We build finished farm aircraft for a large farm-machinery manufacturer, which sells them under its own name and reopens the price every year. It wants a battery-powered multirotor drone that sprays crops. Contractors will use it on wet, steep or small fields where a tractor does damage. One operator sets it up at the field, fills it, flies, swaps the battery and flies again, dozens of times a day, in dust, sun and pesticide. It must follow terrain and see obstacles by itself.

We need 20,000 a year. Cost has to keep falling, so nothing may depend on scarce handwork. The maker has presses, machining, moulding, casting, welding and board assembly, and buys from foundries, forges, composite and rubber firms, wire formers, extruders, and makers of motors, cells and sensors.

| Need | Target or limit |
|---|---|
| Liquid carried | 100 L, 100 kg |
| Mass with battery, tank empty | at most 85 kg |
| Ready to fly | within 3.6 m square, 1.1 m high |
| Packed for the trailer | at most 1.6 m wide, by one person, without tools |
| Spray rate | at least 25 L/min |
| Outermost spray points at work | at least 1.6 m apart |
| Battery | 52 V, to suit our chargers; at most 18 kg; swapped without tools |
| Range | one charge empties one full tank |
| Filler opening | at least 100 mm |
| One motor stopped | controlled landing, even with a full tank |
| Electronics | withstand hosing down, IPX5 |
| Cost ex works, with battery | at most €6,000 |

---

**What has to be lifted**

I aim for 75 kg empty, so a full aircraft weighs 175 kg and needs 1,717 N in hover. Rotors want area, and the field limit is 3.6 m square. Eight rotors side by side in a ring would each get about 1.0 m of diameter there, 6.3 m² in all, and need eight folding arms. Four arms with a pair of rotors one above the other take a diameter of 1,575 mm: 7.8 m² seen from above, and only four hinges. The lower rotor works in the upper one's wash, but the pairs still win. Four single large rotors would lose because a stopped motor then takes a whole corner with it.

The rotor axes stand 824 mm out each way. Neighbouring discs clear by 73 mm at arm height, and by less at the upper discs because the pods lean inward. On average each arm lifts 429 N and each rotor 215 N.

**Motors and blades**

I estimate 15 N·m a rotor at 1,500 rpm. A geared motor would be lighter, but its gears would live in dust and pesticide, so the drive is direct: a bought frameless outrunner with a 155 × 16 mm stator and 60 rpm/V. That gives 9.55/60 = 0.16 N·m/A. The controller's 190 A limit gives 30 N·m, enough for about 2,100 rpm and (2,100/1,500)² = 1.96 times the hover thrust. Two 6004 bearings carry each shaft. Torque goes from magnet ring to die-cast bell to two blade studs, so the shaft sees only thrust and bending.

There are sixteen blades an aircraft, 320,000 a year. Carbon blades would be stiffer, but the price and the ban on handwork rule them out. I mould them in PA6-GF30, 7.2 mm thick over most of their length, with the mass well forward against flutter and cores in root and neck. They swing on their studs between PTFE washers, straighten when spinning and fold by hand.

**Arms that fold and still carry**

At peak thrust an arm lifts 840 N. The hinge is 560 mm inboard of the rotor axis, so it carries 470 N·m. The 56 × 52 mm carbon tube sees 840 × 490/4,423 = 93 MPa where it leaves the hinge. Carbon is worth its price here because it is a plain tube, cut and drilled. Every shaped joint in the arm's load path is die-cast A380.

The arms swing level about a 10 mm pin. A threaded collar would close the joint too, but it takes several turns and doesn't show whether it is tight. I use an M5 eye bolt and a cam lever that goes 20° past centre. Four conical washers set its pull at about 2 kN. The washers are softer than the hinge, so the pin takes most of the growing load: with 3 kN in the link, (470 − 3 × 36)/53 = 6.8 kN reaches one bush, or 57 MPa on 10 × 12 mm. A sprung catch hooks over the lever, and a sensor reports an open one.

The rear arms fold into clips on the front ones. Their rotor axes then lie about 590 mm from the middle and the folded blades reach some 110 mm further, so the packed width is about 1.4 m.

**Frame**

A moulded carbon shell would save mass but costs too much. Two rails and two cross tubes of 76.2 × 25.4 × 2 mm 6061 box section meet in four die-cast corners with 9 mm walls. An arm brings 840 × 0.852 = 716 N·m to its corner, of which up to 716 × sin 52° = 564 N·m bends a rail, at the rear. That is 98 MPa at its 8.4 mm holes. The corners' tongues fork into two webs that lead this bending to the edges of the box.

**A hundred litres under a battery**

The tank sits close under the middle. Its load acts about 140 mm behind the rotors' centre, which shifts 981 × 0.14/(4 × 0.824) = 42 N an arm from front to rear when it is full. Its L shape leaves a shelf under the battery, and its rear corners are cut back for the lower rotors. Rotation moulding in HDPE keeps the 3 mm wall even round the L, which a blown parison would thin at the corners. The tank touches the airframe only through six load cells, which weigh what is left. The neck opens 115 mm.

Two pumps plug onto a filter bowl under the tank, always flooded. The impellers are driven by magnets through a closed sleeve, so only static O-rings seal them. I allow each 0.25 N·m × 942 rad/s = 236 W of its 250 W motor; the impeller's real draw is still to be measured. The parts we mould for the liquid's path below the tank are PP-GF30, with a PPS impeller.

A fixed boom with its spray points 1.6 m apart can't pack within 1.6 m. So each spinning-disc atomizer rides on a 654 mm lance that swings 120° from beside the leg. At work they stand 2 × (347 + 654 cos 30°) = 1,827 mm apart. A detent holds each lance with 8 N·m.

The legs are bent 6061 hoops in die-cast sockets, joined by two crossbars.

**23 kilowatts at 52 volts**

The rotors take 8 × 15 × 157 = 18.8 kW at the shafts. With losses I allow 440 A. The pack's copper bars are 23 × 4.76 mm, so they see 4 A/mm². Two pouch modules of 41 Ah weigh 12.3 kg, and the whole pack about 15 kg. It drops over two wedge slides onto a blade connector, under a buckle that a thumb releases. The slides keep load off the blades.

Each arm has its own pair of 16 mm² leads and two controller boards, one for each motor, side by side in a finned casting beside the tube. A shared board would save four boards an aircraft, but when it failed both motors would stop and the aircraft would fall. Two housings an arm would separate leaks as well, but double the castings and seals. Two copper bars feed both boards, and behind them each board has its own slow 150 A fuse. A motor draws 440/8 = 55 A in hover, and 55 × 1.6^1.5 = 111 A at 1.6 times the thrust, when its partner has stopped. The leads run inside the arm, with loose turns that give length for folding. The spray cable runs down the right front leg through a coupling, and hoses follow the lances.

A radar and four cameras sit in a tower above the nose, clear of the discs. A lidar, a rear radar and a downward radar cover the rest.

**Making and mending**

At 20,000 a year tools pay everywhere: die-cast joints, moulded covers and brackets, sawn extrusions, stamped copper. Castings are machined only at seats, pivots, joint faces and holes.

The frame is bolted first, then the power housing and nose. Tank, pumps, legs and lances are built as one unit, brought up from below and bolted on. The arm roots go on before the inner tubes are bonded to them, because a straight driver must reach their four M6 screws. Then come the outer arms with their motors, the leads, the covers and the battery. In the field, two nuts free a pair of blades, and the strainer comes out downward behind a screw cap.

**Check**

- Liquid, 100 L and 100 kg: met. By hand I get 39 L under the battery and 66 L behind it, 105 L.
- Empty mass: met, 76 kg + 2.6 kg of cables and hoses = 78.6 kg. Hover loads rise by 2%.
- Ready to fly: met, about 3.24 m square and 975 mm high.
- Packed: met, about 1.4 m, with hand levers only; one person can swing the level arms in turn.
- Spray rate: to be tested. I expect 15 L/min a head, in coarser drops than at low flow.
- Spray points: met, 1,827 mm.
- Battery: met, 52 V, about 15 kg, no tools.
- One charge, one tank: to be tested. 41 Ah at 440 A, plus 21 A for the spray gear, lasts 5.3 minutes even at full mass, and 25 L/min empties the tank in 4. That leaves little for a long way out. If it's too little, the 3 kg left under the battery's limit must go into cells.
- Filler: met, 115 mm.
- One motor stopped: to be tested. The partner reaches 1.96 times its hover thrust, and 2.0 is needed to carry the arm alone, or about 2.2 on the rear arms, which carry more of the full tank. But at 1.6 times, 344 N, it leaves a rear arm only 471 − 344 = 127 N short. The flight controller takes 127 N off the diagonal arm and adds it to each of the other two, which then lift at most 598 of their 840 N. Uneven speeds within those three pairs cancel the partner's 24 N·m. A failed controller board stops only its own motor.
- Hosing: to be tested. Controllers, power housing and battery have gaskets or grommets, and the payload board is potted. The nose has no gasket and relies on coated boards; should these fail, its seam must get one.
- Terrain and obstacles: to be tested; the sensors are fitted.
- Dozens of flights a day in dust, sun and pesticide: not shown. Connector wear and the plastics' ageing must be tested.
- Cost: not costed; quotes must settle it before tooling. Moulded blades, cast joints on plain tubes, the extruded frame and the shared controller housings serve it.

Three spots worry me. Blades 6.6 mm thick would flutter at an estimated 12% above 2,100 rpm once the nylon is moist, and 20% is usual in light aircraft. Torsional stiffness grows with the cube of the thickness and flutter speed with the root of the stiffness, so 7.2 mm gives 1.12 × (7.2/6.6)^1.5 = 1.28, or 28%. With 6 mm walls the frame corners would reach an estimated 150 MPa at peak thrust, close to A380's yield, and I allow 160/1.5 = 107 MPa. With 9 mm they see 150 × 6/9 = 100 MPa. Neither margin is sure: heat softens the blades further, and the corner sum leaves out fatigue, so both must be worked out before tooling. And the hinge seam may open slightly on the latch side, since the washers give; stiffer ones would then be needed. A lost blade or corner could kill, and these figures are estimates. All three go on the test rig first.

**What could still bring it down**

A broken lead or a flooded controller housing still stops both motors of an arm, which this design doesn't survive. That stays open: each motor needs its own leads and sealed chamber, which aren't in the model yet. Blades, corners, hinge seam and the landing with one motor stopped must pass their tests before release.

design.py (build123d, millimetres) builds the pieces and their assembly, and ends with product, the parts list, where each made piece names the folder of its shop programs. Its other words: bodies: what moves as one, the first standing still; joins: how the copies of a body hold; joints: a tree, each at 0 in the pose drawn; stops: copies that meet at the end of a range; followers: pushed along until they touch; springs: their two ends; cables: drawn only; order: each copy with the way it comes from, and how far; show: about six seconds of the product at work; limbs: a latch, tab or flap that bends as part of its piece; yearly: how many are made in a year; spec: the ratings, loads, sizes and flows of such a product; drives: what moves each axis; tools: tool points with their payload; balances: it walks, flies, swims or balances. Part 1 of 6:

FILE: design.py
"""Crop-spraying drone: four folding arms, eight coaxial rotors, a 100 L tank, two spray lances and a 52 V battery."""
import math
from functools import cache

from build123d import *


DRAFT = 1.0
CAST_DRAFT = 1.5
CORE_DRAFT = 2.0
SQUEEZED = 0.8  # what is left of a flat rubber's thickness when it is fitted
FOAM_T, FOAM_GAP = 2, 1.4  # closed-cell gaskets, free and fitted
PITCH = {2.5: 0.45, 3: 0.5, 4: 0.7, 5: 0.8, 6: 1.0, 8: 1.25, 12: 1.75}  # ISO metric coarse
CLEAR = {2.5: 2.9, 2.9: 3.4, 3: 3.4, 4: 4.5, 4.2: 4.7, 5: 5.5, 6: 6.6, 8: 8.4}
PILOT = {2.9: 2.3, 4.2: 3.3}  # cored holes for thread-forming screws
UP, DOWN, RIGHT, LEFT, BACK, FRONT = (0, 0, 1), (0, 0, -1), (1, 0, 0), (-1, 0, 0), (0, 1, 0), (0, -1, 0)
BOTH = (-1, 1)
HERE, OVER, FORWARD = Location(), Rot(180, 0, 0), Rot(90, 0, 0)
CUT, COMMON, LOOSE = Mode.SUBTRACT, Mode.INTERSECT, Mode.PRIVATE
CENTRE = [(0, 0)]


def polar(r, angle):
    return r * math.cos(math.radians(angle)), r * math.sin(math.radians(angle))


def four(x, y):
    return [(x, y), (-x, y), (-x, -y), (x, -y)]


def slope(angle):
    return math.tan(math.radians(angle))


# ---------------------------------------------------------------- sizes

# Motor: heights from the mount's face
BEARING_BORE, BEARING_D, BEARING_W = 20, 42, 12  # 6004
BEARING_Z, BEARING_SEAT = (6, 34), BEARING_D - 0.02
HUB_Z = BEARING_Z[1] + BEARING_W
BEARING_FLOAT = 0.05  # the seats' shoulders stand this much closer than the spacer is long
STATOR_D, STATOR_BORE, STATOR_Z, STATOR_H = 155, 118, 26, 16
RING_D, RING_BORE, MAGNET_BORE, RING_Z, RING_TOP = 167, 161, 156, 20, 49
BASE_FLOOR, BASE_FLANGE_D, BASE_FLANGE_Z, BASE_SEAT = 2, 123, 21, 8
MOTOR_SCREWS = four(27, 27)
BASE_WINDOW_R, BASE_WINDOW_D = 38, 18
SHAFT_HEAD, SHAFT_NECK, SHAFT_THREAD, HUB_TOP, SHAFT_TOP = 26, 16, 12, 60, 78
SHAFT_KEY, SHAFT_SOCKET = 5, 6  # a hexagon key holds the shaft while its nut is turned
BELL_WEB, BELL_TOP, BELL_D = 50, 53.5, 164
GUARD_D, GUARD_H, GUARD_SLOTS = 167, 13, 48
GUARD_LIP_W, GUARD_LIP_Y, GUARD_LIP_H = 36, (56, 76), 17
GUARD_PORT, GUARD_PORT_D = (62, 28), 16  # the phase leads leave under the coils, by the port nearest the controller
FAN_D, FAN_BORE, FAN_Z, FAN_TOP, FAN_RIB = 180, 146, 54, 75, 1.6
FAN_VANES = (-61, -41, -20.5, 0, 20.5, 41, 61)
FAN_SCREWS = [(0, 42), (0, -42)]
STUD_R, STUD_D, STUD_SEAT, STUD_THREAD = 57, 14, 76, 8
STUDS = [(STUD_R, 0), (-STUD_R, 0)]
ROOT_D, ROOT_H, ROOT_END, WASHER_D, WASHER_H = 48, 16, 26, 38, 1
BLADE_Z = STUD_SEAT + WASHER_H + ROOT_H / 2
BLADE_PAD_Z, BLADE_PAD_H = STUD_SEAT + ROOT_H + 2 * WASHER_H, 2
BRIDGE_Z, BRIDGE_H, BRIDGE_LEG = BLADE_PAD_Z + BLADE_PAD_H * SQUEEZED, 5, 25
ROTOR_D = 1575
BLADE_T, BLADE_WALL, BLADE_CELL_D = 7.2, 3.2, 5.8
# Blade sections: distance from the stud, leading edge, trailing edge, thickness, pitch angle, how far it is an aerofoil
BLADE_ROWS = [(ROOT_END, 24, -24, ROOT_H, 0, 0), (40, 24, -24, 14.5, 1.5, 0.08), (60, 24.5, -26, 11, 5, 0.3), (85, 26, -33, 8.1, 9, 0.7), (115, 28, -43, BLADE_T, 13, 1),
              (160, 30, -51, BLADE_T, 17, 1), (210, 29.5, -51, BLADE_T, 17, 1), (265, 28, -49, BLADE_T, 15.5, 1), (320, 27, -47, BLADE_T, 14, 1), (420, 25, -43, BLADE_T, 12, 1), (520, 22, -39, BLADE_T, 10.5, 1),
              (610, 19, -35, 7, 9, 1), (680, 16, -32, 6.1, 8, 1), (ROTOR_D / 2 - STUD_R - 0.5, 10, -29, 4.4, 7.5, 1)]
# The aerofoil: share of the chord, share of the thickness. Its mass lies well forward, so that it stays free of flutter beyond the 2100 rpm that peak torque reaches
AEROFOIL = [(0, 0.45), (0.06, 0.88), (0.16, 0.99), (0.32, 0.98), (0.55, 0.52), (0.8, 0.18), (1, 0)]
BLADE_CELLS = [(22.4 + 7.5 * i, lead + (trail - lead) * k / 5) for k in range(6)
               for i, (lead, trail) in enumerate([(19, -19)] * 4 + [(19.2, -19.6), (19.4, -20.4), (19.6, -21), (20, -21), (20.4, -21), (20.8, -21)])]

# Arms: x runs outward along the tube, the latch is on +y
ROTOR_X, ARM_Z = 824, 708
FRONT_HEADING, REAR_HEADING = -43.5, 52
FRONT_FOLD, REAR_FOLD = 139, 161
HINGE_X, INNER_L = -560, 292
TUBE_D, TUBE_WALL, TUBE_START, TUBE_END = 56, 2, 10, 42
INNER_D, INNER_HEAD, INNER_WALL = 66, 125, 3.6
INNER_COLLAR, ROOT_COLLAR, INNER_RIVET, RIVET_D = 146, 29, 18, 4.9
INNER_BORE, SPIGOT_L, SPIGOT_BORE = 60, 55, 52
HEAD_SECTION = [(37, 0), (36.5, 19, 4), (20, 36, 4)]
FLANGE_W, FLANGE_T, FLANGE_PILOT = 76.2, 7, 66
FLANGE_SCREWS = four(29.5, 29.5)
PIVOT_Y, PIVOT_D, BUSH_D, BUSH_L, BUSH_FLANGE = -50, 10, 12, 12, 18
EAR_Z, EAR_T, EAR_R, FORK_Y, FORK_R = 24, 7, 11.5, -37.3, 3.175
STOCK = 0.5  # left on cast faces that are machined
KNUCKLE_L, KNUCKLE_D, KNUCKLE_BOLT_X, KNUCKLE_BOLT_Z, GLUE_GAP = 70, 65, 47, 40, 0.2
LATCH_Y, LINK_X, LINK_LUG, LINK_GAP = 50, 22, 11.5, 4.3
CATCH_T, CATCH_Y, CATCH_Z = 7.5, 58, 27
CATCH_FOOT, CATCH_R = 36, 9  # the lug's root, rounded under the cams
GUSSET_L, GUSSET_Y, GUSSET_Z, GUSSET_T = 45, 46, 18.5, 6  # two ribs back the lug between the lever's cheeks
CAM_R, CAM_THROW, CAM_PAST, LEVER_L, LEVER_W, LEVER_GAP = 11, 2.5, 20, 104, 25, 19.5
CAM_CENTRE = polar(CAM_THROW, CAM_PAST)
LEVER_X = -CATCH_T - CAM_R - CAM_CENTRE[0] + 2 * LEVER_GAP * slope(DRAFT)
LEVER_PIN_D, LEVER_PIN_L, LEVER_PIN_FLAT, LINK_PIN_L = 12, 57.1, 4.5, 29.7
LEVER_PIN_GROOVE, LEVER_PIN_PLAY, CLIP_GROOVE = LEVER_W + 0.2, 0.06, 1.15
LEVER_OPEN, LINK_OPEN, LINK_SWING = 100, 60, 115
EYE_BOLT_L, LATCH_STACK = 60, 5.75  # four conical washers in series, 6.2 long when free, pull the link with 2 kN
SAFETY_X, SAFETY_SEAT, SAFETY_TOE, SAFETY_GAP, SAFETY_HOOK, SAFETY_OPEN = -133, 33.4, 5.4, 9, 17.5, 45
SAFETY_Y = SAFETY_SEAT + SAFETY_TOE - 2 * SAFETY_GAP * slope(DRAFT)
SENSOR_X, SENSOR_FACE, SENSOR_D, SENSOR_L = -108, 44, 6.5, 18
SENSOR_GAP, TARGET_D = 0.5, 11  # the flat pad under the lever's roof that the sensor sees
POD_LEAN, POD_ROLL, POD_H = 4, {"front": 2, "rear": 0}, 50
MOUNT_L, MOUNT_W, MOUNT_FLOOR, MOUNT_GAP = 96, 90, 7, 0.5
MOUNT_CLAMP, MOUNT_BOLT_Z, CAP_SCREW = (14, 35.5), 35, (35, 4)
CAP_END, CAP_OPEN, CAP_WALL = 55, -47, 2.4
BUMPER_HEX = [(0, 37), (29, 25), (29, -25), (0, -37), (-29, -25), (-29, 25)]
ESC_X, ESC_L, ESC_H, ESC_BACK, ESC_DEPTH, ESC_FINS = -180, 156, 102, 33.5, 20, 11
ESC_SCREWS = four(68, 43)
ESC_BOARD, ESC_BOARD_NOTCH, ESC_BOARD_SCREWS, ESC_PORT_D = (144, 94), (61, 36), four(67, 30), 26
ESC_INLETS, ESC_PHASE_X, ESC_PHASE_Y, ESC_LEAD_Y, ESC_LEAD_Z = (-6, 6, 15), (-43, -3, 37), 23.5, 20, 8
POLES, POLE_D, POLE_L, PHASE_PLUG_L = (-11, 11, 0), 9, 5, 19
LAMP_X = 10 - ESC_L / 2
GASKET_T, BOARD_T = 1.5, 1.6
BOARD_GAP, FEED_BAR, BOARD_FUSE, BOARD_FUSE_AT = 1, (8, 18, 1.52), (20, 9, 5), (-23, 6.5)  # an arm's two controller boards lie side by side
CLIP_X, CLIP_Y, CLIP_W = -301, 88, 20

# Frame: places on the right side, heights from the arms' centre line
BOX_H, BOX_W, BOX_WALL = 76.2, 25.4, 2
DECK = BOX_H / 2
RAIL_X, RAIL_FRONT, RAIL_REAR = 205, -196, -8
RAIL_IN = RAIL_X - BOX_W / 2
FRONT_TUBE_Y, FRONT_TUBE_X, REAR_TUBE_Y = -218, 150, 62
TONGUE_SCREW, TONGUE_BOLT, CONNECTOR_WALL, CONNECTOR_FACE = 26, 56, 9, 17
CONNECTOR_R = {"front": 8, "rear": 5}  # inside corners beside the tongues
TONGUE_W, TONGUE_ROOT, TONGUE_EYES = BOX_W - 2 * BOX_WALL - 0.3, 8, (13, 10)  # a tongue's forked root, and the gap in it at rail and cross tube
FRONT_LEG_BOLTS, REAR_LEG_BOLTS = [(RAIL_X, -224), (RAIL_X, RAIL_FRONT + TONGUE_BOLT)], [(233, 116), (200, 30)]
LEG_POST_W = 13  # takes the clamping force of the front leg's first bolt
REAR_ANTENNA = (310, 118)
SLIDE_SCREWS, SLIDE_H, SLIDE_PLAY = (-22, 22), 170, 0.2
BUCKLE_W, BUCKLE_T, BUCKLE_H, BUCKLE_BARB, BUCKLE_SCREWS = 60, 2.8, 58.4, 12, [(-12, -10), (12, -10)]
BAY_BACK, BAY_REACH = REAR_TUBE_Y - BOX_W / 2, 13  # the rear tube's face, and how far the pads stand before it
REST_X, REST_W, REST_L, REST_H, REST_SCREWS = 100, 36, 36, 24.9, (-8, 8)
COVER_H, COVER_SCREWS, COVER_SCREW_Z = 20, (-118, -86), 26
RTK_AT, RTK_BASE_D, RTK_BASE_Z, RTK_D, RTK_H = (168, -186), 57, 95, 44, 30
POWER_Y, POWER_L, POWER_W, POWER_FLOOR, POWER_TOP = -171.3, 240, 68, -22, 44
BUS_L, BUS_W, BUS_T, BUS_Z, BUS_Y, BUS_SCREW, BUS_LUG, BUS_POST = 150, 26, 3.04, 2, 16, 48, 62, 16
LUG_Y, LUG_T, LUG_L, LUG_D = 6.5, 2.5, 24, 8.5
POWER_BOARD, POWER_BOARD_SCREWS, POWER_BOARD_Z, POWER_TAP_X = (84, 58), [(36, 0), (-36, 0)], -14, 30
PAYLOAD_LEAD_HOLES = [(-15, -11), (-7.8, -11)]
POWER_SCREWS, POWER_LID_SCREWS = [(-80, 26), (80, 26)], [(-126, -14), (126, -14)]
HARNESS_PORT, HARNESS_D = (0, -8), 15
POWER_WINDOW, POWER_WINDOW_Z = (46, 34), 14
# The leads through each end of the power module: diameter, y and z of plus, minus, signal, latch sensor and antenna
POWER_WAYS = {"front": [(7, 9, 6), (7, -15, 6), (4, -1, 3), (2.5, -7, 3)], "rear": [(7, 15, 21), (7, -9, 21), (4, 3, 13), (2.5, -3, 12), (2, 3, 19)], "RTK": [(2.5, 2, 25)]}

# Legs: heights from the floor
LEG_D, LEG_WALL, LEG_BEND, LEG_LEAN = 34.925, 1.6, 70, 12.7
LEG_TOP_X, LEG_TOP_Z = 212, ARM_Z - DECK
LEG_TOP_Y, LEG_RAKE = {"front": -184, "rear": 67}, {"front": -0.31, "rear": 0.59}
SKID_Z, HUMP_Z, HUMP_Y = 25, 76, (-218, -123, 160, 255)
FOOT_Y, FOOT_L, FOOT_SCREW = (-264, 300), 50, 14
SOCKET_L, SOCKET_STOP, SOCKET_D, SOCKET_PLATE, SOCKET_BOLTS, LEG_PLAY = 112, 48, 45, 7, (70, 98), 0.15
BAR_D, BAR_WALL, BAR_Z, BAR_STOP = 28.575, 2.4, {"front": 395, "rear": 226}, 26
TEE_L, TEE_REACH, TEE_WALL, TEE_GAP, TEE_LEG_BOLT, TEE_BAR_BOLT = 46, 76, 3.6, 0.2, 34, 62
SADDLE_X, SADDLE_W, SADDLE_H, SADDLE_REACH, SADDLE_DECK, SADDLE_DRAFT = 125, 58, 60, 66, 15, 0.5
SADDLE_SCREWS, FITTING_X = four(22, 23), 22

# Nose: from the middle of the front tube's face
NOSE_Y = FRONT_TUBE_Y - BOX_W / 2
NOSE_TIP, NOSE_JAW, NOSE_CHIN, NOSE_BROW, NOSE_CORNER = (45, -170, 19), (80, -135.5, -46), (58, -126, -78), (79, -118, 81), (181, -36, 45)
NOSE_TOP, NOSE_BACK, NOSE_WALL, NOSE_EDGE, SEAM_RISE = 84, 60, 2.4, 5, 2
FACE_SCREW, CHEEK_SCREWS, TRAY_SCREW_X = (63, -36), (-118, 160), 56
TOWER_Y, TOWER_D, TOWER_TOP_D, TOWER_Z, RADOME_H, VISION_H = -46, 112, 105, 89, 153, 25
FISHEYE_D, FISHEYE_Z = 12, 12
RADAR_D, RADAR_SCREWS, TOWER_SCREWS = 80, four(20, 20), [(-20, 0), (20, 0)]
BRACKET_T, BRACKET_R, BRACKET_W, BRACKET_FOOT, BRACKET_TOP, SHELF_W, SHELF_L = 2.28, 3, 164, -36, 76, 90, 88
BRACKET_SCREWS = four(45, 24)
SIGNAL_BOARD, SIGNAL_Z, SIGNAL_SCREWS, DAMPER_H, AVIONICS_SCREWS = (156, 66), 31, four(71, 26), 12, [(-40, 8), (40, 8)]
LIDAR_X, LIDAR_Z, LIDAR_W, LIDAR_SCREWS = -150, 5, 64, [(0, -22), (0, 22)]
PEDESTAL_H, PEDESTAL_RAMP = 8, 16
CHIN_Y, CHIN_W, CHIN_L, CHIN_H, CHIN_SCREWS, DOWN_RADAR_SCREWS = -66, 84, 70, 34, [(-31, 0), (31, 0)], [(0, -20), (0, 20)]
CAMERA_Y, CAMERA_SCREWS = -114, [(-20, 0), (20, 0)]

# Tank: heights from the floor
TANK_WALL, TANK_EDGE, TANK_CREASE = 3, 24, 10
TANK_TOP, TANK_SHELF, TANK_FACE, TANK_BOTTOM = 745, 514, 106, 226
INSERT_D, INSERT_FLANGE, INSERT_T, FOOT_CELL_D, FOOT_CELL_H, FOOT_CELL_REACH, SEAT_T = 18, 30, 3, 24, 12, 52, 3
TANK_LEDGE, TANK_HEEL = (z + FOOT_CELL_H + INSERT_T for z in (BAR_Z["front"] + SADDLE_DECK, BAR_Z["rear"] + BAR_D / 2 + SEAT_T))
TANK_SIDE = [(-90, TANK_BOTTOM, 120), (-192, 256), (-192, TANK_LEDGE), (-254, TANK_LEDGE), (-254, TANK_SHELF), (TANK_FACE, TANK_SHELF), (TANK_FACE, TANK_TOP), (450, TANK_TOP),
             (450, TANK_HEEL), (296, TANK_HEEL, 50), (236, TANK_BOTTOM, 80)]
TANK_FRONT = [(256, 200), (252, 372, 150), (204, 575, 150), (204, 760)]
TANK_TAIL = [(300, 120), (118, 460)]  # clears the lower rear rotors
TANK_GROOVE = [(76, -260), (66, -160)]
NECK_Y, NECK_D, NECK_H, CAP_D = 262, 186, 26, 204
NECK_BORE, NECK_PITCH = 115, 6
CAP_SEAL, VENT_D = (NECK_D - 28, NECK_D - 1, 3), 30
OUTLET_Y, OUTLET_D, OUTLET_Z, OUTLET_BORE = -20, 42, 196, 25
CELL_X, CELL_H, BEAM_HALF, HANGER_X, HANGER_Z = RAIL_IN - TONGUE_BOLT, 26, 176, 78, 602

# Pumps: along their axis from the outlet's middle
PUMP_Z, PUMP_PORT, PUMP_START, PUMP_CHAMBER, PUMP_SPLIT, PUMP_END, PUMP_D = 164, 26, 28, 46, 62, 136, 58
PUMP_SCREWS, PUMP_FLANGE, PUMP_EYE, PORT_RING_X = four(25, 25), 4, PUMP_CHAMBER - 3, 36
PORT_END, NOZZLE_Z, IMPELLER_D, THRUST_WASHER = PUMP_EYE - 1.5, PUMP_CHAMBER + 4.8, 40, 1.5
SLEEVE_D, SLEEVE_END, SPINDLE_D, HOSE_D = 31.4, 104, 4, 14
PUMP_BUSH_D, PUMP_BUSH_L, OUTLET_GASKET, BOWL_D, BOWL_END, FILTER_FLANGE = 7, 30, 4, 40, -32, 2.5
STAY_Z, STAY_T, STAY_TOP, STAY_SCREW = PUMP_SPLIT + 3 + PUMP_FLANGE, 3.5, TANK_BOTTOM - INSERT_T - PUMP_Z, (36, 11)
GAUGE_AT = (-70, 60)
PAYLOAD_AT, PAYLOAD_BOX, PAYLOAD_BOARD, PAYLOAD_SCREWS = (0, TANK_GROOVE[1][1], 296), (112, 72, 30), (102, 62), [(-46, 0), (46, 0)]
PAYLOAD_PORTS, PAYLOAD_PORT, PAYLOAD_PLUG = [(-28, 24), (28, 24)], (38, 13), (36, 50)
COUPLING_D, COUPLING_OFF, COUPLING_SPAN = 22, 39, (62, 96, 128)  # down the right front leg from its top

# Lances: x runs from the pivot to the atomizer, heights from the rod
LANCE_AT, LANCE_DECK, LANCE_L, LANCE_SWING = (347, 266, 324), 303, 654, 120
LANCE_BOLT, LANCE_SLEEVE, LANCE_STOP_R, LANCE_STOP_D = 32, 44, 26, 10
ROD_D, ROD_WALL, ROD_START, ROD_END, KNUCKLE_REACH = 19.05, 1.5, 22, LANCE_L - 96, 66
SWIVEL_D, SWIVEL_H, SWIVEL_SCREW, SWIVEL_LUG = 40, 18, 50, 6
SPRING_D, SPRING_WIRE, SPRING_L, PIVOT_SLEEVE_D = 30, 3, 19, 16
DETENT_T, DETENT_H, DETENT_W, DETENT_FLANK, DETENT_PEGS = LANCE_AT[2] - SWIVEL_H - LANCE_DECK, 1.6, 7, 60, [polar(14, a) for a in (60, 180, 300)]
HEAD_L, HEAD_W, HEAD_TOP, HEAD_RIM, HEAD_ROD_SCREWS, VALVE_X = 140, 46, 19, -28, (-126, -106), -62
SPINNER_SCREWS, FUNNEL_SCREWS = [(0, 14), (0, -14)], [polar(17, a) for a in (0, 120, 240)]
SPINNER_D, SPINNER_FLANGE, SPINNER_FACE, BAND_H, FUNNEL_END, DISC_D, DISC_Z = 46.8, -48, -66, 13, -84, 92, -106

# Battery: from the floor under its middle
BATTERY_AT, BATTERY_TURN = (-91, -676), -3
CASE_W, CASE_D, CASE_FLOOR, CASE_TOP, CASE_WALL, CASE_DRAFT = 360, 166, 10, 250, 2.6, 0.5
GROOVE_W, GROOVE_DEPTH = 32, 6  # in each end, for the slides of the bay
DUCT_W, DUCT_SPANS, CASE_CATCH_Z = 15, ((34, 112), (115, 192)), 202
DUCT_PIPS = [(s * 11, z) for s in BOTH for z in (29, 113.5)]
CASE_PANELS, CASE_SCREWS = (38, 84, 132), [(s * 166, z) for s in BOTH for z in (104, 172)]
LID_W, LID_D, LID_H, LID_BAND, LID_STEP, LID_SCREWS = 374, 174, 33, 15, 0.5, four(165, 65)
LID_LEDGE, LID_LEDGE_X = 6, 122  # on its back, for pads and buckle
CASE_RIM, CASE_BAND, WEAR_SCREWS, WEAR_T = CASE_TOP + LID_H - CASE_WALL - FOAM_GAP, (260, 14), [(-6.5, 0), (6.5, 0)], 0.76
SINK_L, SINK_W, SINK_BASE, SINK_H, SINK_FINS, SINK_PITCH, SINK_FIN, SINK_SCREWS = 226, 120, 3, 12, 41, 5, 1.6, four(107, 48)
BLOCK_AT, BLOCK_L, BLOCK_W, BLOCK_H, GAP_PAD_T = (-26, -5), 140, 31.75, 19.05, 1.5
GUARD_L, GUARD_T = 46, 3
MODULE_X, MODULE_W, MODULE_H, MODULE_CELLS = 92.5, 160, 222, 7
CASE_FEET = four(161, 64)
POST_X, POST_Y, POST_Z, FUSE_T = 30.5, 22, 241.4, 1.5
STRAP_W, STRAP_T, PILLAR_H, JACK_TAIL = 23, 4.76, 15, (18, -68)  # copper bars of 110 mm2
STRAP_L = math.dist((POST_X, -POST_Y), JACK_TAIL)
BMS_BOARD, BMS_SCREWS, BMS_Z = (200, 100), four(92.5, 42), POST_Z + STRAP_T + PILLAR_H
BMS_LUGS = [(62, 38), tuple(a + b for a, b in zip(JACK_TAIL, polar(STRAP_L, 35)))]
BMS_TAP, BMS_SIGNALS, BMS_BUTTON, BMS_PLUGS = (-66, -11), (-56, -44), (20, 44), [(-56, 44), (-16, 44)]
HANDLE_X, HANDLE_RISE, HANDLE_W = 128, 42, 26
BUTTON_AT = (130, -36)
JACK_SCREWS, JACK_Z, JACK_SEAT, JACK_SLOTS, JACK_NECK = (-37, 37), 241, 26, 22, (62, 10)

ROTOR_POSE = {"front left upper": (82, 0, 0), "front left lower": (98, -90, 93), "front right upper": (96, 0, -10), "front right lower": (268, 92, -91),
              "rear left upper": (47, 0, 0), "rear left lower": (85, -94, 89), "rear right upper": (59, 0, 0), "rear right lower": (90, -91, 92)}
ROTOR_STOWED = {"upper": (90, 91, -91), "lower": (90, -91, 91)}
BLADE_SWING = 110


# ---------------------------------------------------------------- sketches and features


def outline(points, r=0):
    """A sketch through points (x, y) or (x, y, radius); r rounds the corners that name no radius."""
    spots, runs = [Vector(p[0], p[1]) for p in points], []
    for k, (p, here) in enumerate(zip(points, spots)):
        radius = p[2] if len(p) > 2 else r
        a, b = (spots[k - 1] - here).normalized(), (spots[(k + 1) % len(spots)] - here).normalized()
        if radius:
            half = math.acos(a.dot(b)) / 2
            reach = radius / math.tan(half)
            runs.append([here + a * reach, here + (a + b).normalized() * (radius / math.sin(half) - radius), here + b * reach])
        else:
            runs.append([here])
    edges = []
    for run, following in zip(runs, runs[1:] + runs[:1]):
        if len(run) == 3:
            edges.append(Edge.make_three_point_arc(*run))
        if (run[-1] - following[0]).length > 1e-6:
            edges.append(Edge.make_line(run[-1], following[0]))
    face = Face(Wire(edges))
    return face if face.normal_at().Z > 0 else outline(points[::-1], r)


def oblong(w, h, r=0, x=0, y=0):
    return outline([(x - w / 2, y - h / 2), (x + w / 2, y - h / 2), (x + w / 2, y + h / 2), (x - w / 2, y + h / 2)], r)


def disc(d, x=0, y=0):
    return Face(Wire.make_circle(d / 2, Plane((x, y, 0))))


def hexagon(across_flats):
    return outline([polar(across_flats / math.sqrt(3), 60 * k) for k in range(6)])


def about_x(half):
    """Completes half an outline that is symmetric about the sketch's x axis."""
    return [*half, *((p[0], -p[1], *p[2:]) for p in half[::-1] if p[1])]


def about_y(half):
    return [*half, *((-p[0], *p[1:]) for p in half[::-1] if p[0])]


def facing(at, way):
    return Plane(origin=at, z_dir=way)


def spun(angle, plane=Plane.XY):
    """The plane turned about the piece's z axis."""
    return Plane(Rot(0, 0, angle) * plane.location)


def feature(solids, mode=Mode.ADD):
    """Adds solids to the piece in work, or cuts them from it, in one step; LOOSE only hands them on."""
    return solids if mode == LOOSE else add(solids, mode=mode)


def pad(sketch, start, end, draft=DRAFT, on=Plane.XY, mode=Mode.ADD):
    """Extrudes a sketch, or a list of sketches, along a plane's normal; it narrows from start to end by the draft."""
    if isinstance(sketch, list):
        return feature([pad(one, start, end, draft, on, LOOSE) for one in sketch], mode)
    place = on.offset(start).location
    if end < start:
        place, sketch = place * Rot(180, 0, 0), Rot(180, 0, 0) * sketch
    if sketch.normal_at().Z < 0:
        sketch = (Face.make_rect(1e4, 1e4) & sketch).faces()[0]
    rise = (0, 0, abs(end - start))
    return feature(place * (Solid.extrude_taper(sketch, rise, draft) if draft else Solid.extrude(sketch, rise)), mode)


def pocket(sketch, start, end, draft=DRAFT, on=Plane.XY):
    return pad(sketch, start, end, draft, on, CUT)


def pad_both(sketch, half, draft=DRAFT, on=Plane.XY, mode=Mode.ADD):
    """Extrudes to both sides of a parting plane."""
    upper = pad(sketch, 0, half, draft, on, LOOSE)
    return feature(upper + upper.mirror(on), mode)


def turned(profile, on=Plane.XY, mode=Mode.ADD):
    """Revolves a profile of (radius, height) about a plane's normal."""
    return feature(on.location * Solid.revolve(Plane.XZ.location * outline(profile), 360, Axis.Z), mode)


def pegs(spots, d, start, end, draft=DRAFT, on=Plane.XY, mode=Mode.ADD):
    """Round bosses, d across at start."""
    peg = turned([(0, start), (d / 2, start), (d / 2 - abs(end - start) * slope(draft), end), (0, end)], mode=LOOSE)
    return feature([on.location * Pos(x, y) * peg for x, y in spots], mode)


def around(solids, count, first=0, mode=Mode.ADD):
    """A circular pattern about the piece's z axis."""
    return feature([Rot(0, 0, first + 360 * k / count) * solid for k in range(count) for solid in (solids if isinstance(solids, list) else [solids])], mode)


def cored(spots, d, start, end, draft=DRAFT, on=Plane.XY):
    return pegs(spots, d, start, end, draft, on, CUT)


def hole(at, along, d, depth, ream=False):
    return dict(at=tuple(at), along=tuple(along), d=d, depth=depth, ream=ream)


def tapped(at, along, size, length, depth=None):
    return dict(at=tuple(at), along=tuple(along), d=round(size - PITCH[size], 2), depth=depth or length + 3 * PITCH[size], tap=size, tap_depth=length)


def drilled(holes):
    """Drills holes to their full-diameter depth, with the drill's point; threads stand at their major diameter."""
    drills = []
    for h in holes:
        r, depth = h["d"] / 2, h["depth"]
        mouth = [(h["tap"] / 2, -1), (h["tap"] / 2, h["tap_depth"]), (r, h["tap_depth"])] if "tap" in h else [(r, -1)]
        drills.append(turned([(0, -1), *mouth, (r, depth), (0, depth + 0.6 * r)], facing(h["at"], h["along"]), LOOSE))
    feature(drills, CUT)


def ring(bore, outside, height, start=0):
    with BuildPart() as part:
        turned([(bore / 2, start), (outside / 2, start), (outside / 2, start + height), (bore / 2, start + height)])
    return part.part


# ---------------------------------------------------------------- motor and rotor

BASE_HOLES = [hole((x, y, BASE_SEAT), DOWN, CLEAR[6], BASE_SEAT + 1) for x, y in MOTOR_SCREWS]
BELL_HOLES = [*(hole((x, y, STUD_SEAT), DOWN, STUD_D, STUD_SEAT - BELL_WEB + 2, ream=True) for x, y in STUDS),
              *(tapped((x, y, FAN_TOP - 2), DOWN, 3, 8) for x, y in FAN_SCREWS)]


@cache
def motor_base_casting():
    seat, rim, top = BEARING_D / 2 - 0.4, STATOR_BORE / 2 + 0.4, STATOR_Z + STATOR_H
    low, high = BEARING_Z[0] + BEARING_W - 0.4, BEARING_Z[1] + 0.4
    with BuildPart() as part:
        turned([(seat, BASE_FLOOR), (seat - 0.6, low), (18, low), (18.6, high), (seat - 0.5, high), (seat, HUB_Z), (24.4, HUB_Z), (25.4, 5.5, 1.5),
                (50, 5.5, 2), (55.4, BASE_FLANGE_Z + 1, 2), (56.2, top), (rim, top), (rim + 0.4, STATOR_Z + 0.4), (BASE_FLANGE_D / 2 + 0.3, STATOR_Z + 0.4),
                (BASE_FLANGE_D / 2 + 0.5, BASE_FLANGE_Z), (58.4, BASE_FLANGE_Z), (52, BASE_FLOOR, 3)])
        pegs(MOTOR_SCREWS, 13, BASE_FLOOR, 0, 3)
        pegs(MOTOR_SCREWS, 14, 5, BASE_SEAT, 3)
        rib = pad(oblong(34, 4, 0, 40.3), 4, 32, CORE_DRAFT, mode=LOOSE) & turned([(0, 4), (51.5, 4), (57.2, BASE_FLANGE_Z + 1), (57.2, 40), (0, 40)], mode=LOOSE)
        around(rib, 8, 22.5)
        cored([polar(BASE_WINDOW_R, 90 * k) for k in range(4)], BASE_WINDOW_D, 6, 1, 4)
    return part.part


def make_motor_base():
    with BuildPart() as part:
        add(motor_base_casting())
        for mouth, floor, way in ((BASE_FLOOR, BEARING_Z[0] + BEARING_W + BEARING_FLOAT, 1), (HUB_Z, BEARING_Z[1], -1)):
            turned([(0, mouth), (BEARING_SEAT / 2 + 0.5, mouth), (BEARING_SEAT / 2, mouth + way * 0.5), (BEARING_SEAT / 2, floor), (0, floor)], mode=CUT)
        top = STATOR_Z + STATOR_H
        turned([(STATOR_BORE / 2 - 0.5, top), (STATOR_BORE / 2, top - 0.5), (STATOR_BORE / 2, STATOR_Z), (BASE_FLANGE_D / 2, STATOR_Z),
                (BASE_FLANGE_D / 2, BASE_FLANGE_Z - 1), (70, BASE_FLANGE_Z - 1), (70, top)], mode=CUT)
        drilled(BASE_HOLES)
    return part.part


def make_stator():
    """Laminated core with 36 resin-coated coils."""
    with BuildPart() as part:
        turned([(STATOR_BORE / 2 + 0.5, STATOR_Z), (STATOR_D / 2, STATOR_Z), (STATOR_D / 2, STATOR_Z + STATOR_H), (STATOR_BORE / 2, STATOR_Z + STATOR_H), (STATOR_BORE / 2, STATOR_Z + 0.5)])
        with BuildSketch(Plane.XY.offset(STATOR_Z - 9)):
            with PolarLocations(69.5, 36):
                Rectangle(12, 9.5)
        extrude(amount=STATOR_H + 13)
    return part.part


def make_magnet_ring():
    with BuildPart() as part:
        turned([(RING_BORE / 2 + 0.03, RING_Z), (RING_D / 2, RING_Z), (RING_D / 2, RING_TOP), (RING_BORE / 2 + 0.5, RING_TOP), (RING_BORE / 2 + 0.03, RING_TOP - 0.5),
                (RING_BORE / 2 + 0.03, STATOR_Z + STATOR_H + 1), (MAGNET_BORE / 2, STATOR_Z + STATOR_H + 1), (MAGNET_BORE / 2, STATOR_Z - 1), (RING_BORE / 2 + 0.03, STATOR_Z - 1)])
    return part.part


SHAFT_PROFILE = [(SHAFT_THREAD / 2 - 1.2, SHAFT_TOP), (SHAFT_THREAD / 2, SHAFT_TOP - 1.2), (SHAFT_THREAD / 2, HUB_TOP - 4), (SHAFT_NECK / 2 - 0.5, HUB_TOP - 4),
                 (SHAFT_NECK / 2 - 0.01, HUB_TOP - 4.5), (SHAFT_NECK / 2 - 0.01, HUB_Z - 0.2), (BEARING_BORE / 2 - 0.5, HUB_Z - 0.2), (BEARING_BORE / 2, HUB_Z - 0.7),
                 (BEARING_BORE / 2, BEARING_Z[0]), (SHAFT_HEAD / 2, BEARING_Z[0]), (SHAFT_HEAD / 2, BEARING_Z[0] - 3)]


def make_motor_shaft():
    with BuildPart() as part:
        turned([(0, SHAFT_TOP), *SHAFT_PROFILE, (0, SHAFT_PROFILE[-1][1])])
        pocket(hexagon(SHAFT_KEY), SHAFT_TOP, SHAFT_TOP - SHAFT_SOCKET, 0)
    return part.part


@cache
def motor_bell_casting():
    spigot = RING_BORE / 2 + 0.4
    with BuildPart() as part:
        turned([(SHAFT_NECK / 2 - 0.9, HUB_Z - 0.4), (12.6, HUB_Z - 0.4), (13, BELL_WEB, 1), (76.2, BELL_WEB), (77.2, BELL_WEB - 1), (77.6, RING_TOP - 5), (spigot, RING_TOP - 5),
                (spigot + 0.2, RING_TOP - 0.4), (BELL_D / 2, RING_TOP - 0.4), (BELL_D / 2 - 0.06, BELL_TOP), (13.4, BELL_TOP), (13, HUB_TOP), (SHAFT_NECK / 2 - 0.4, HUB_TOP)])
        pegs(STUDS, 25, BELL_TOP, STUD_SEAT, CAST_DRAFT)
        pegs(FAN_SCREWS, 8.4, BELL_TOP, FAN_TOP - 2, CAST_DRAFT)
        around([pad(oblong(59, 5, 0, 41), BELL_TOP, HUB_TOP - 0.5, 3, mode=LOOSE), *(pad(oblong(59, 3, 0, 41), BELL_TOP, HUB_TOP - 0.5, 3, spun(a), LOOSE) for a in (45, 90, 135))], 2)
        window = outline([polar(30, 13), polar(72, 7), polar(72, 38), polar(30, 32)], 4)
        around([pad(window, BELL_TOP, BELL_WEB - 1, 4, spun(a), LOOSE) for a in (45, 90)], 2, mode=CUT)
        cored([polar(60, a + b) for a in (0, 180) for b in (-28, 28)], 22, BELL_TOP, BELL_WEB - 1, 4)
        cored(STUDS, STUD_D - 0.8, STUD_SEAT, BELL_WEB, CAST_DRAFT)
    return part.part


def make_motor_bell():
    with BuildPart() as part:
        add(motor_bell_casting())
        turned([(0, HUB_Z - 1), (15, HUB_Z - 1), (15, HUB_Z), (SHAFT_NECK / 2 + 0.5, HUB_Z), (SHAFT_NECK / 2, HUB_Z + 0.5), (SHAFT_NECK / 2, HUB_TOP), (0, HUB_TOP)], mode=CUT)
        turned([(RING_BORE / 2 - 0.5, RING_TOP - 5), (RING_BORE / 2, RING_TOP - 4.5), (RING_BORE / 2, RING_TOP), (90, RING_TOP), (90, RING_TOP - 5)], mode=CUT)
        drilled(BELL_HOLES)
    return part.part


def guard_lip(inset):
    """The wedge that leads twigs past the guard's rim, on the controller's side of the pod."""
    near, far = GUARD_LIP_Y
    wedge = pad(oblong(GUARD_LIP_W - 2 * inset, far - near - 2 * inset, 0, 0, (near + far) / 2), inset + 0.1, 2.5 * inset - GUARD_LIP_H, CORE_DRAFT, mode=LOOSE)
    return wedge.split(facing((0, far, 0), (0, 1, -1)).offset(-inset), Keep.BOTTOM)


def make_motor_guard():
    rim = GUARD_D / 2
    with BuildPart() as part:
        turned([(27, 0), (rim - 4, 0, 3), (rim - 2.2, GUARD_H - 3), (rim, GUARD_H - 3), (rim - 0.1, GUARD_H), (rim - 3.6, GUARD_H), (rim - 5.7, BASE_FLOOR + 0.6), (rim - 6.4, BASE_FLOOR), (27.1, BASE_FLOOR)])
        slot = pad(oblong(7, 4.2, 0, rim - 5.1), GUARD_H + 1, 4.5, 2, mode=LOOSE)
        around(slot, GUARD_SLOTS, 180 / GUARD_SLOTS, CUT)
        cored(MOTOR_SCREWS, 13.5, 3, -1)
        cored([polar(BASE_WINDOW_R + 1, 90 * k) for k in range(4)], BASE_WINDOW_D + 1, 3, -1)
        cored(four(*GUARD_PORT), GUARD_PORT_D, 3, -1)
        feature(guard_lip(0))
        feature(guard_lip(BASE_FLOOR), CUT)
    return part.part


def make_motor_fan():
    """Two rows of windows, in four groups that four slides draw."""
    rim, row = FAN_D / 2, (FAN_TOP - 0.4 - FAN_Z - 3 * FAN_RIB) / 2
    with BuildPart() as part:
        turned([(15, FAN_TOP), (rim, FAN_TOP), (rim, FAN_Z), (rim - 3.5, FAN_Z), (rim - 5.6, RING_TOP + 0.8), (rim - 7.2, RING_TOP + 0.8), (rim - 7.4, FAN_Z),
                (FAN_BORE / 2 + 0.4, FAN_Z), (FAN_BORE / 2, FAN_TOP - 2), (15.1, FAN_TOP - 2)])
        windows = [pad(oblong(b - a - FAN_RIB + 0.4, row + 0.1, 0, (a + b) / 2, FAN_Z + FAN_RIB + row / 2 + k * (row + FAN_RIB)), rim + 0.5, 58.5 if min(abs(a), abs(b)) < 30 else 45, 0.6, Plane.YZ, LOOSE)
                   for a, b in zip(FAN_VANES, FAN_VANES[1:]) for k in range(2)]
        around(windows, 4, mode=CUT)
        cored(STUDS, 24.6, FAN_TOP - 3, FAN_TOP + 1)
        cored(FAN_SCREWS, CLEAR[3] + 0.1, FAN_TOP - 3, FAN_TOP + 1)
    return part.part


STUD_PROFILE = [(9.5, BELL_WEB - 3), (9.5, BELL_WEB), (STUD_D / 2 + 0.02, BELL_WEB), (STUD_D / 2 + 0.02, STUD_SEAT - 1), (STUD_D / 2 - 0.05, STUD_SEAT - 0.5), (STUD_D / 2 - 0.05, BRIDGE_Z - 0.5),
                (STUD_D / 2 - 0.5, BRIDGE_Z), (STUD_THREAD / 2, BRIDGE_Z), (STUD_THREAD / 2, BRIDGE_Z + 15)]


def make_blade_stud():
    with BuildPart() as part:
        turned([(0, STUD_PROFILE[0][1]), *STUD_PROFILE, (0, STUD_PROFILE[-1][1])])
    return part.part


def make_bridge_plate():
    with BuildPart() as part:
        pad(outline(about_y([(20, -14, 20), (STUD_R - 10, -21, 20), (STUD_R + 21, -21, 20), (STUD_R + 21, 21, 20), (STUD_R - 10, 21, 20), (20, 14, 20)])), 0, BRIDGE_H, 4)
        for side in BOTH:
            pad(oblong(7, 20, 2, side * BRIDGE_LEG), 0, -14, CORE_DRAFT)
        pocket(oblong(76, 14, 5), BRIDGE_H, BRIDGE_H - 2, 6)
        cored(STUDS, CLEAR[8] + 0.6, BRIDGE_H, 0, 4)
    return part.part


def blade_spot(row, along, high):
    x, lead, trail, _, angle, foil = row
    y = lead + (trail - lead) * along
    camber = foil * 0.16 * (lead - trail) * along * (1 - along)
    return Vector(x, y, y * slope(angle) + camber + high)


def blade_section(row):
    """Six edges: the back, the face, and a land each side of the parting at both edges."""
    thick, foil, spot = row[3], row[5], lambda along, high: blade_spot(row, along, high)
    edges, land = [], 0.006 + 0.004 * foil
    for side in BOTH:
        shares = [land + (1 - 2 * land) * s for s, _ in AEROFOIL]
        highs = [thick / 2 * (1 - foil) + foil * max(thick / 2 * h, 0.55) for _, h in AEROFOIL]
        skin = [spot(s, side * h) for s, h in zip(shares, highs)]
        edges += [Edge.make_line(spot(0, 0), skin[0]), Edge.make_spline(skin, parameters=shares), Edge.make_line(skin[-1], spot(1, 0))]
    return Wire(edges)


@cache
def make_blade_ccw():
    with BuildPart() as part:
        pad_both(outline(about_x([(ROOT_END + 5, ROOT_D / 2), (-ROOT_D / 2, ROOT_D / 2, ROOT_D / 2 - 3)])), ROOT_H / 2, math.degrees(math.atan(0.006 * ROOT_D / (ROOT_H / 2))))
        split(bisect_by=Plane.YZ.offset(ROOT_END), keep=Keep.BOTTOM)
        for rows in (BLADE_ROWS[:5], BLADE_ROWS[4:9], BLADE_ROWS[8:]):
            add(Solid.make_loft([blade_section(row) for row in rows]))
        for side in BOTH:
            cored(CENTRE, STUD_D + 0.3, side * ROOT_H / 2, 0, 0.6)
        # root and neck are cored from below, the neck as a honeycomb that stays stiff in torsion
        inner = ROOT_D / 2 - BLADE_WALL
        cells = outline(about_x([(17, inner, 1), (-inner, inner, inner - 2.6)])) - disc(STUD_D + 2 * BLADE_WALL) - [Rot(0, 0, a) * oblong(70, 2.4) for a in (0, 50, 90, 130)]
        skins = [sorted(p.Z for p, _ in part.part.solids()[0].find_intersection_points(Axis((*spot, 0), UP))) for spot in BLADE_CELLS]
        pocket(list(cells.faces()), -ROOT_H / 2, ROOT_H / 2 - BLADE_WALL)
        feature([pegs([spot], BLADE_CELL_D, -ROOT_H / 2 - 1, back - BLADE_WALL, mode=LOOSE)[0] for spot, (face, *_, back) in zip(BLADE_CELLS, skins) if back - face > BLADE_T - 1], CUT)
    return part.part


def make_blade_cw():
    with BuildPart() as part:
        add(mirror(make_blade_ccw(), Plane.XZ, mode=LOOSE))
    return part.part


# ---------------------------------------------------------------- arm


def octagon(inset=0):
    quarter = [(y - inset * (1 if k < 2 else 0.42), z - inset * (0, 0.42, 1)[k], *r) for k, (y, z, *r) in enumerate(HEAD_SECTION)]
    return outline(about_x([*quarter, *((-p[0], *p[1:]) for p in quarter[::-1])]))


SPIGOT_R, RIVET_X = (INNER_BORE - GLUE_GAP) / 2, (ROOT_COLLAR - INNER_L + INNER_RIVET, -INNER_COLLAR - INNER_RIVET)


def rivet_holes(x, r):
    return [hole((x, s * r, 0), (0, -s, 0), RIVET_D, 6) for s in BOTH]


ARM_ROOT_HOLES = [*(hole((-INNER_L, y, z), RIGHT, CLEAR[6], FLANGE_T + 0.5) for y, z in FLANGE_SCREWS), *rivet_holes(RIVET_X[0], SPIGOT_R)]
INNER_HOLES = [hole((0, PIVOT_Y, EAR_Z + EAR_T), DOWN, PIVOT_D, 2 * (EAR_Z + EAR_T) + 2, ream=True), hole((SAFETY_X, SAFETY_Y, LINK_GAP), DOWN, 5, 2 * LINK_GAP + 2, ream=True),
               hole((SENSOR_X, HEAD_SECTION[0][0] + SENSOR_X * slope(DRAFT), 0), FRONT, SENSOR_D + 0.1, 6), *rivet_holes(RIVET_X[1], SPIGOT_R)]


def arm_root_core():
    shoulder, bore = ROOT_COLLAR - INNER_L, SPIGOT_BORE / 2
    return turned([(0, -INNER_L - 4), (30.3, -INNER_L - 4), (29.5, shoulder - 9), (bore + 0.3, shoulder - 2), (bore - 0.7, shoulder + SPIGOT_L), (0, shoulder + SPIGOT_L)], Plane.YZ, LOOSE)


@cache
def arm_root_casting():
    neck, shoulder, half = FLANGE_T - INNER_L, ROOT_COLLAR - INNER_L, FLANGE_W / 2
    with BuildPart() as part:
        turned([(0, -INNER_L - 3), (FLANGE_PILOT / 2 - 0.5, -INNER_L - 3), (FLANGE_PILOT / 2 - 0.15, -INNER_L), (35, -INNER_L), (35, neck), (INNER_D / 2 + 0.5, shoulder - 0.3), (SPIGOT_R, shoulder),
                (SPIGOT_R, shoulder + SPIGOT_L - 1), (SPIGOT_R - 0.7, shoulder + SPIGOT_L - 0.3), (SPIGOT_BORE / 2 - 1, shoulder + SPIGOT_L), (0, shoulder + SPIGOT_L)], Plane.YZ)
        flange = pad(outline(about_x([(half + 0.7, 0), (half, half, 8), (-half, half, 8), (-half - 0.7, 0)])), -INNER_L, neck + 1, 0, Plane.YZ, LOOSE)
        feature(flange & pad_both(oblong(40, 100, 0, neck - 19.75), 40, 0.6, mode=LOOSE))
        feature(arm_root_core(), CUT)
    return part.part


def make_arm_root():
    with BuildPart() as part:
        add(arm_root_casting())
        drilled(ARM_ROOT_HOLES)
    return part.part


def make_inner_tube():
    return round_tube(INNER_D, (INNER_D - INNER_BORE) / 2, ROOT_COLLAR - INNER_L, -INNER_COLLAR, [h for x in RIVET_X for h in rivet_holes(x, INNER_D / 2)])


def inner_arm_cores():
    """What two slides leave hollow: from the spigot, and from the hinge."""
    bore, meet, end = SPIGOT_BORE / 2, 4 - INNER_COLLAR, -INNER_COLLAR - SPIGOT_L
    root = turned([(0, end - 1), (bore + 0.5, end - 1), (bore - 0.5, meet), (0, meet)], Plane.YZ, LOOSE)
    head = pad(octagon(INNER_WALL), STOCK, 4 - INNER_HEAD, DRAFT, Plane.YZ, LOOSE) + pegs(CENTRE, INNER_D - 2 * INNER_WALL, 5 - INNER_HEAD, meet, CAST_DRAFT, Plane.YZ, LOOSE)
    head += pad(oblong(20, 55, 2.5, -19), STOCK, -45, DRAFT, Plane.YZ, LOOSE)
    fork = pad(oblong(45, 2 * (EAR_Z - 0.3), 0, -42.5), 12, -46, DRAFT, Plane.YZ, LOOSE) - pad(octagon(-0.59), -46, 12, 0.6, Plane.YZ, LOOSE)
    return root, head, fork


def gusset_core():
    """What a third slide leaves hollow between the two ribs."""
    side = outline([(0.9 - CATCH_T, CATCH_Y + 2), (0.3 - CATCH_T, CATCH_FOOT, 3), (-GUSSET_L, CATCH_FOOT - 1), (-GUSSET_L, CATCH_Y + 2)])
    between = pad(oblong(3 * GUSSET_L, 2 * (GUSSET_Z - GUSSET_T) + 1), -CATCH_Y - 2, -30, CAST_DRAFT, Plane.XZ, LOOSE)
    return (pad(side, -GUSSET_Z, GUSSET_Z, 0, mode=LOOSE) & between) - pad(octagon(), STOCK, -INNER_HEAD, DRAFT, Plane.YZ, LOOSE)

@cache
def inner_arm_casting():
    end = -INNER_COLLAR - SPIGOT_L
    with BuildPart() as part:
        pad(octagon(), STOCK, -INNER_HEAD, DRAFT, Plane.YZ)
        turned([(0, end), (SPIGOT_R - 1, end), (SPIGOT_R, end + 1), (SPIGOT_R, -INNER_COLLAR), (INNER_D / 2, -INNER_COLLAR), (INNER_D / 2, 1 - INNER_HEAD), (0, 1 - INNER_HEAD)], Plane.YZ)
        pad_both(outline([(1 - INNER_COLLAR, 30), (1 - INNER_HEAD, 30), (1 - INNER_HEAD, SAFETY_SEAT), (1 - INNER_COLLAR, SAFETY_SEAT)]), LINK_LUG)
        pad_both(outline([(SAFETY_X - 5.3, 31), (SAFETY_X + 5.3, 31), (SAFETY_X + 5.3, SAFETY_Y + 5.3, 5), (SAFETY_X - 5.3, SAFETY_Y + 5.3, 5)]), LINK_GAP)
        ear = outline([(STOCK, -21), (-50, -21), (-50, -32, 4), (-6, PIVOT_Y - EAR_R, EAR_R), (EAR_R, PIVOT_Y - EAR_R, EAR_R - 0.5), (EAR_R, PIVOT_Y + EAR_R, EAR_R - 1), (STOCK, PIVOT_Y + EAR_R)])
        pad_both(ear, EAR_Z + EAR_T)
        pad_both(outline([(STOCK, 24), (STOCK, CATCH_Y), (-CATCH_T, CATCH_Y, 0.6), (-CATCH_T, CATCH_FOOT, CATCH_R), (-GUSSET_L, 24)]), CATCH_Z)
        pad_both(outline([(-1, 30), (-1, LATCH_Y), (1 - CATCH_T, LATCH_Y), (-CATCH_T, GUSSET_Y, 6), (-GUSSET_L, CATCH_FOOT - 1), (-GUSSET_L, 30)]), GUSSET_Z)
        pad_both(oblong(16, 7, 3, -62), 41, 3)
        feature([*inner_arm_cores(), gusset_core()], CUT)
        for side in BOTH:
            cored([(SAFETY_X, SAFETY_Y)], 4, side * LINK_GAP, 0, CORE_DRAFT)
    return part.part


def make_inner_arm():
    with BuildPart() as part:
        add(inner_arm_casting())
        pocket(oblong(98.5, 80, 0, 10.75), 0, 2, 0, Plane.YZ)
        pocket(oblong(30, 2 * EAR_Z, FORK_R, FORK_Y - 15), -EAR_R - 1, 13, 0, Plane.YZ)
        pocket([disc(2 * FORK_R, LATCH_Y - 0.5), oblong(20, 2 * FORK_R, 0, LATCH_Y + 9.5)], -CATCH_T - 1, 1, 0, Plane.YZ)
        drilled(INNER_HOLES)
    return part.part


KNUCKLE_HOLES = [hole((0, PIVOT_Y, EAR_Z - 1.1), DOWN, BUSH_D, 2 * EAR_Z, ream=True), hole((LINK_X, LATCH_Y, LINK_LUG), DOWN, 5, 2 * LINK_LUG + 2, ream=True),
                 *(hole((KNUCKLE_BOLT_X, 0, side * KNUCKLE_BOLT_Z), (0, 0, -side), 5.2, 14) for side in BOTH)]


def knuckle_cores():
    socket = turned([(0, 0), (TUBE_D / 2 - 3.3, 0), (TUBE_D / 2 - 3, TUBE_START + STOCK), (TUBE_D / 2 - 1.5, TUBE_START + STOCK), (TUBE_D / 2 - 0.3, KNUCKLE_L), (0, KNUCKLE_L)], Plane.YZ, LOOSE)
    return socket, pad(oblong(30, 2 * LINK_GAP + 0.6, 1.5, LINK_X + 1), -60, -32.6, CAST_DRAFT, Plane.XZ, LOOSE)


@cache
def hinge_knuckle_casting():
    r = KNUCKLE_D / 2
    with BuildPart() as part:
        feature(pad(octagon(), 0, 6, 0, Plane.YZ, LOOSE) & pad_both(oblong(20, 90, 0, -4.5), 40, mode=LOOSE))
        turned([(0, 4), (r - 1, 4), (r, KNUCKLE_BOLT_X - 7), (r + 1.5, KNUCKLE_BOLT_X - 6), (r + 1.5, KNUCKLE_BOLT_X + 6), (r - 0.5, KNUCKLE_BOLT_X + 8), (r - 1, KNUCKLE_L), (0, KNUCKLE_L)], Plane.YZ)
        pad_both((disc(22, 0, PIVOT_Y) - oblong(20, 4, 0, 0, PIVOT_Y - 12.2)).face(), EAR_Z - 1.1, CAST_DRAFT)
        pad_both(outline([(0.6, -20), (0.6, -45), (6, PIVOT_Y - 8.5), (38, -33, 4), (38, -20)]), EAR_Z - 2.5, CAST_DRAFT)
        pad_both(outline([(LINK_X - 12, 28), (LINK_X + 12, 28), (LINK_X + 6.5, LATCH_Y + 7, 6), (LINK_X - 6.5, LATCH_Y + 7, 6)]), LINK_LUG, CAST_DRAFT)
        pad_both(disc(13, KNUCKLE_BOLT_X), KNUCKLE_BOLT_Z, CAST_DRAFT)
        for side in BOTH:
            hollow = pad(outline([(5, -20), (5, -36), (13, -48.5), (34, -31.5), (34, -20)], 2.5), side * EAR_Z, side * 2, CORE_DRAFT, mode=LOOSE)
            feature(hollow - pad(disc(KNUCKLE_D), 0, KNUCKLE_L, 0, Plane.YZ, LOOSE), CUT)
            cored([(KNUCKLE_BOLT_X, 0)], 4.8, side * KNUCKLE_BOLT_Z, side * 30, CORE_DRAFT)
            cored([(0, PIVOT_Y)], BUSH_D - 0.8, side * EAR_Z, 0, CAST_DRAFT)
        feature(list(knuckle_cores()), CUT)
    return part.part


def make_hinge_knuckle():
    r = (TUBE_D + GLUE_GAP) / 2
    with BuildPart() as part:
        add(hinge_knuckle_casting())
        turned([(0, TUBE_START), (r, TUBE_START), (r, KNUCKLE_L - 0.5), (r + 0.5, KNUCKLE_L), (0, KNUCKLE_L)], Plane.YZ, CUT)
        drilled(KNUCKLE_HOLES)
    return part.part


HINGE_PIN_PROFILE = [(8, 4), (8, 0), (PIVOT_D / 2 - 0.02, 0), (PIVOT_D / 2 - 0.02, 2.2 - 2 * (EAR_Z + EAR_T)), (4, 1.6 - 2 * (EAR_Z + EAR_T)), (4, -12 - 2 * (EAR_Z + EAR_T))]
LINK_PIN_GROOVE = -2 * LINK_LUG - 0.2
LINK_PIN_PROFILE = [(4.5, 2), (4.5, 0), (2.47, 0), (2.47, LINK_PIN_GROOVE), (2, LINK_PIN_GROOVE), (2, LINK_PIN_GROOVE - 0.75), (2.47, LINK_PIN_GROOVE - 0.75),
                    (2.47, 2.5 - LINK_PIN_L), (2, 2 - LINK_PIN_L)]


def make_hinge_pin():
    with BuildPart() as part:
        turned([(0, 4), *HINGE_PIN_PROFILE, (0, HINGE_PIN_PROFILE[-1][1])])
        pocket(hexagon(5), 4, 1, 0)
    return part.part


def make_link_pin():
    with BuildPart() as part:
        turned([(0, 2), *LINK_PIN_PROFILE, (0, 2 - LINK_PIN_L)])
    return part.part


def make_lever_pin():
    r, half = (LEVER_PIN_D - LEVER_PIN_PLAY) / 2, LEVER_PIN_L / 2
    with BuildPart() as part:
        turned(about_x([(r, LEVER_PIN_GROOVE), (4.5, LEVER_PIN_GROOVE), (4.5, LEVER_PIN_GROOVE + CLIP_GROOVE), (r, LEVER_PIN_GROOVE + CLIP_GROOVE), (r, half), (0, half)]))
        pocket(oblong(14, 12.7), -LEVER_PIN_FLAT, -8, 0, Plane.YZ)
        drilled([hole((-LEVER_PIN_FLAT, 0, 0), RIGHT, 5.2, 13)])
    return part.part


def lever_channel():
    roof = outline([(20, -60), (20, 20), (-13, 20), (-13, 8.3), (-40, 7.3), (2.5 - LEVER_L, -7), (2.3 - LEVER_L, -14), (2.3 - LEVER_L, -60)])
    channel = pad(roof, -30, 30, 0, mode=LOOSE) & pad(oblong(300, 2 * LEVER_GAP + 120 * slope(CAST_DRAFT)), 60, -20, CAST_DRAFT, Plane.XZ, LOOSE)
    return channel - pegs([(SENSOR_X - LEVER_X, 0)], TARGET_D, 0, LATCH_Y - SENSOR_FACE - SENSOR_GAP, 5, Plane.XZ, LOOSE)


LEVER_HOLES = [hole((0, 0, LEVER_W), DOWN, LEVER_PIN_D, 2 * LEVER_W + 2, ream=True)]


@cache
def latch_lever_casting():
    (x, y), heel = CAM_CENTRE, HEAD_SECTION[0][0] + (LEVER_X - LEVER_L + 2.3) * slope(DRAFT) - LATCH_Y
    foot, crest = ((SAFETY_X - LEVER_X + u, SAFETY_Y - LATCH_Y + v) for u, v in (polar(SAFETY_HOOK, 28), polar(SAFETY_HOOK, 49)))
    with BuildPart() as part:
        pad_both(outline([(x + CAM_R, y - CAM_R, CAM_R - 0.1), (x + CAM_R, y + CAM_R, CAM_R - 0.1), (-41, 10.2, 30), foot, crest, (-LEVER_L, crest[1], 1),
                          (-LEVER_L, heel), (6 - LEVER_L, heel), (14 - LEVER_L, -12)]), LEVER_W)
        feature(lever_channel(), CUT)
    return part.part


def make_latch_lever():
    with BuildPart() as part:
        add(latch_lever_casting())
        drilled(LEVER_HOLES)
    return part.part


def safety_channel():
    room = outline([(9, -60), (9, 14.4), (4.7, 14.4), (4.3, 30), (-20, 30), (-20, -60)])
    return pad(room, -30, 30, 0, mode=LOOSE) & pad(oblong(300, 2 * SAFETY_GAP + 120 * slope(CAST_DRAFT)), 60, -30, CAST_DRAFT, Plane.XZ, LOOSE)


SAFETY_HOLES = [hole((0, 0, LINK_LUG), DOWN, 5.1, 2 * LINK_LUG + 2)]
SAFETY_LEGS = [((-0.5, -3.2, 5), (-10, -4.8, 5)), ((-3, 1.4, 8), (4.25, 17, 8))]
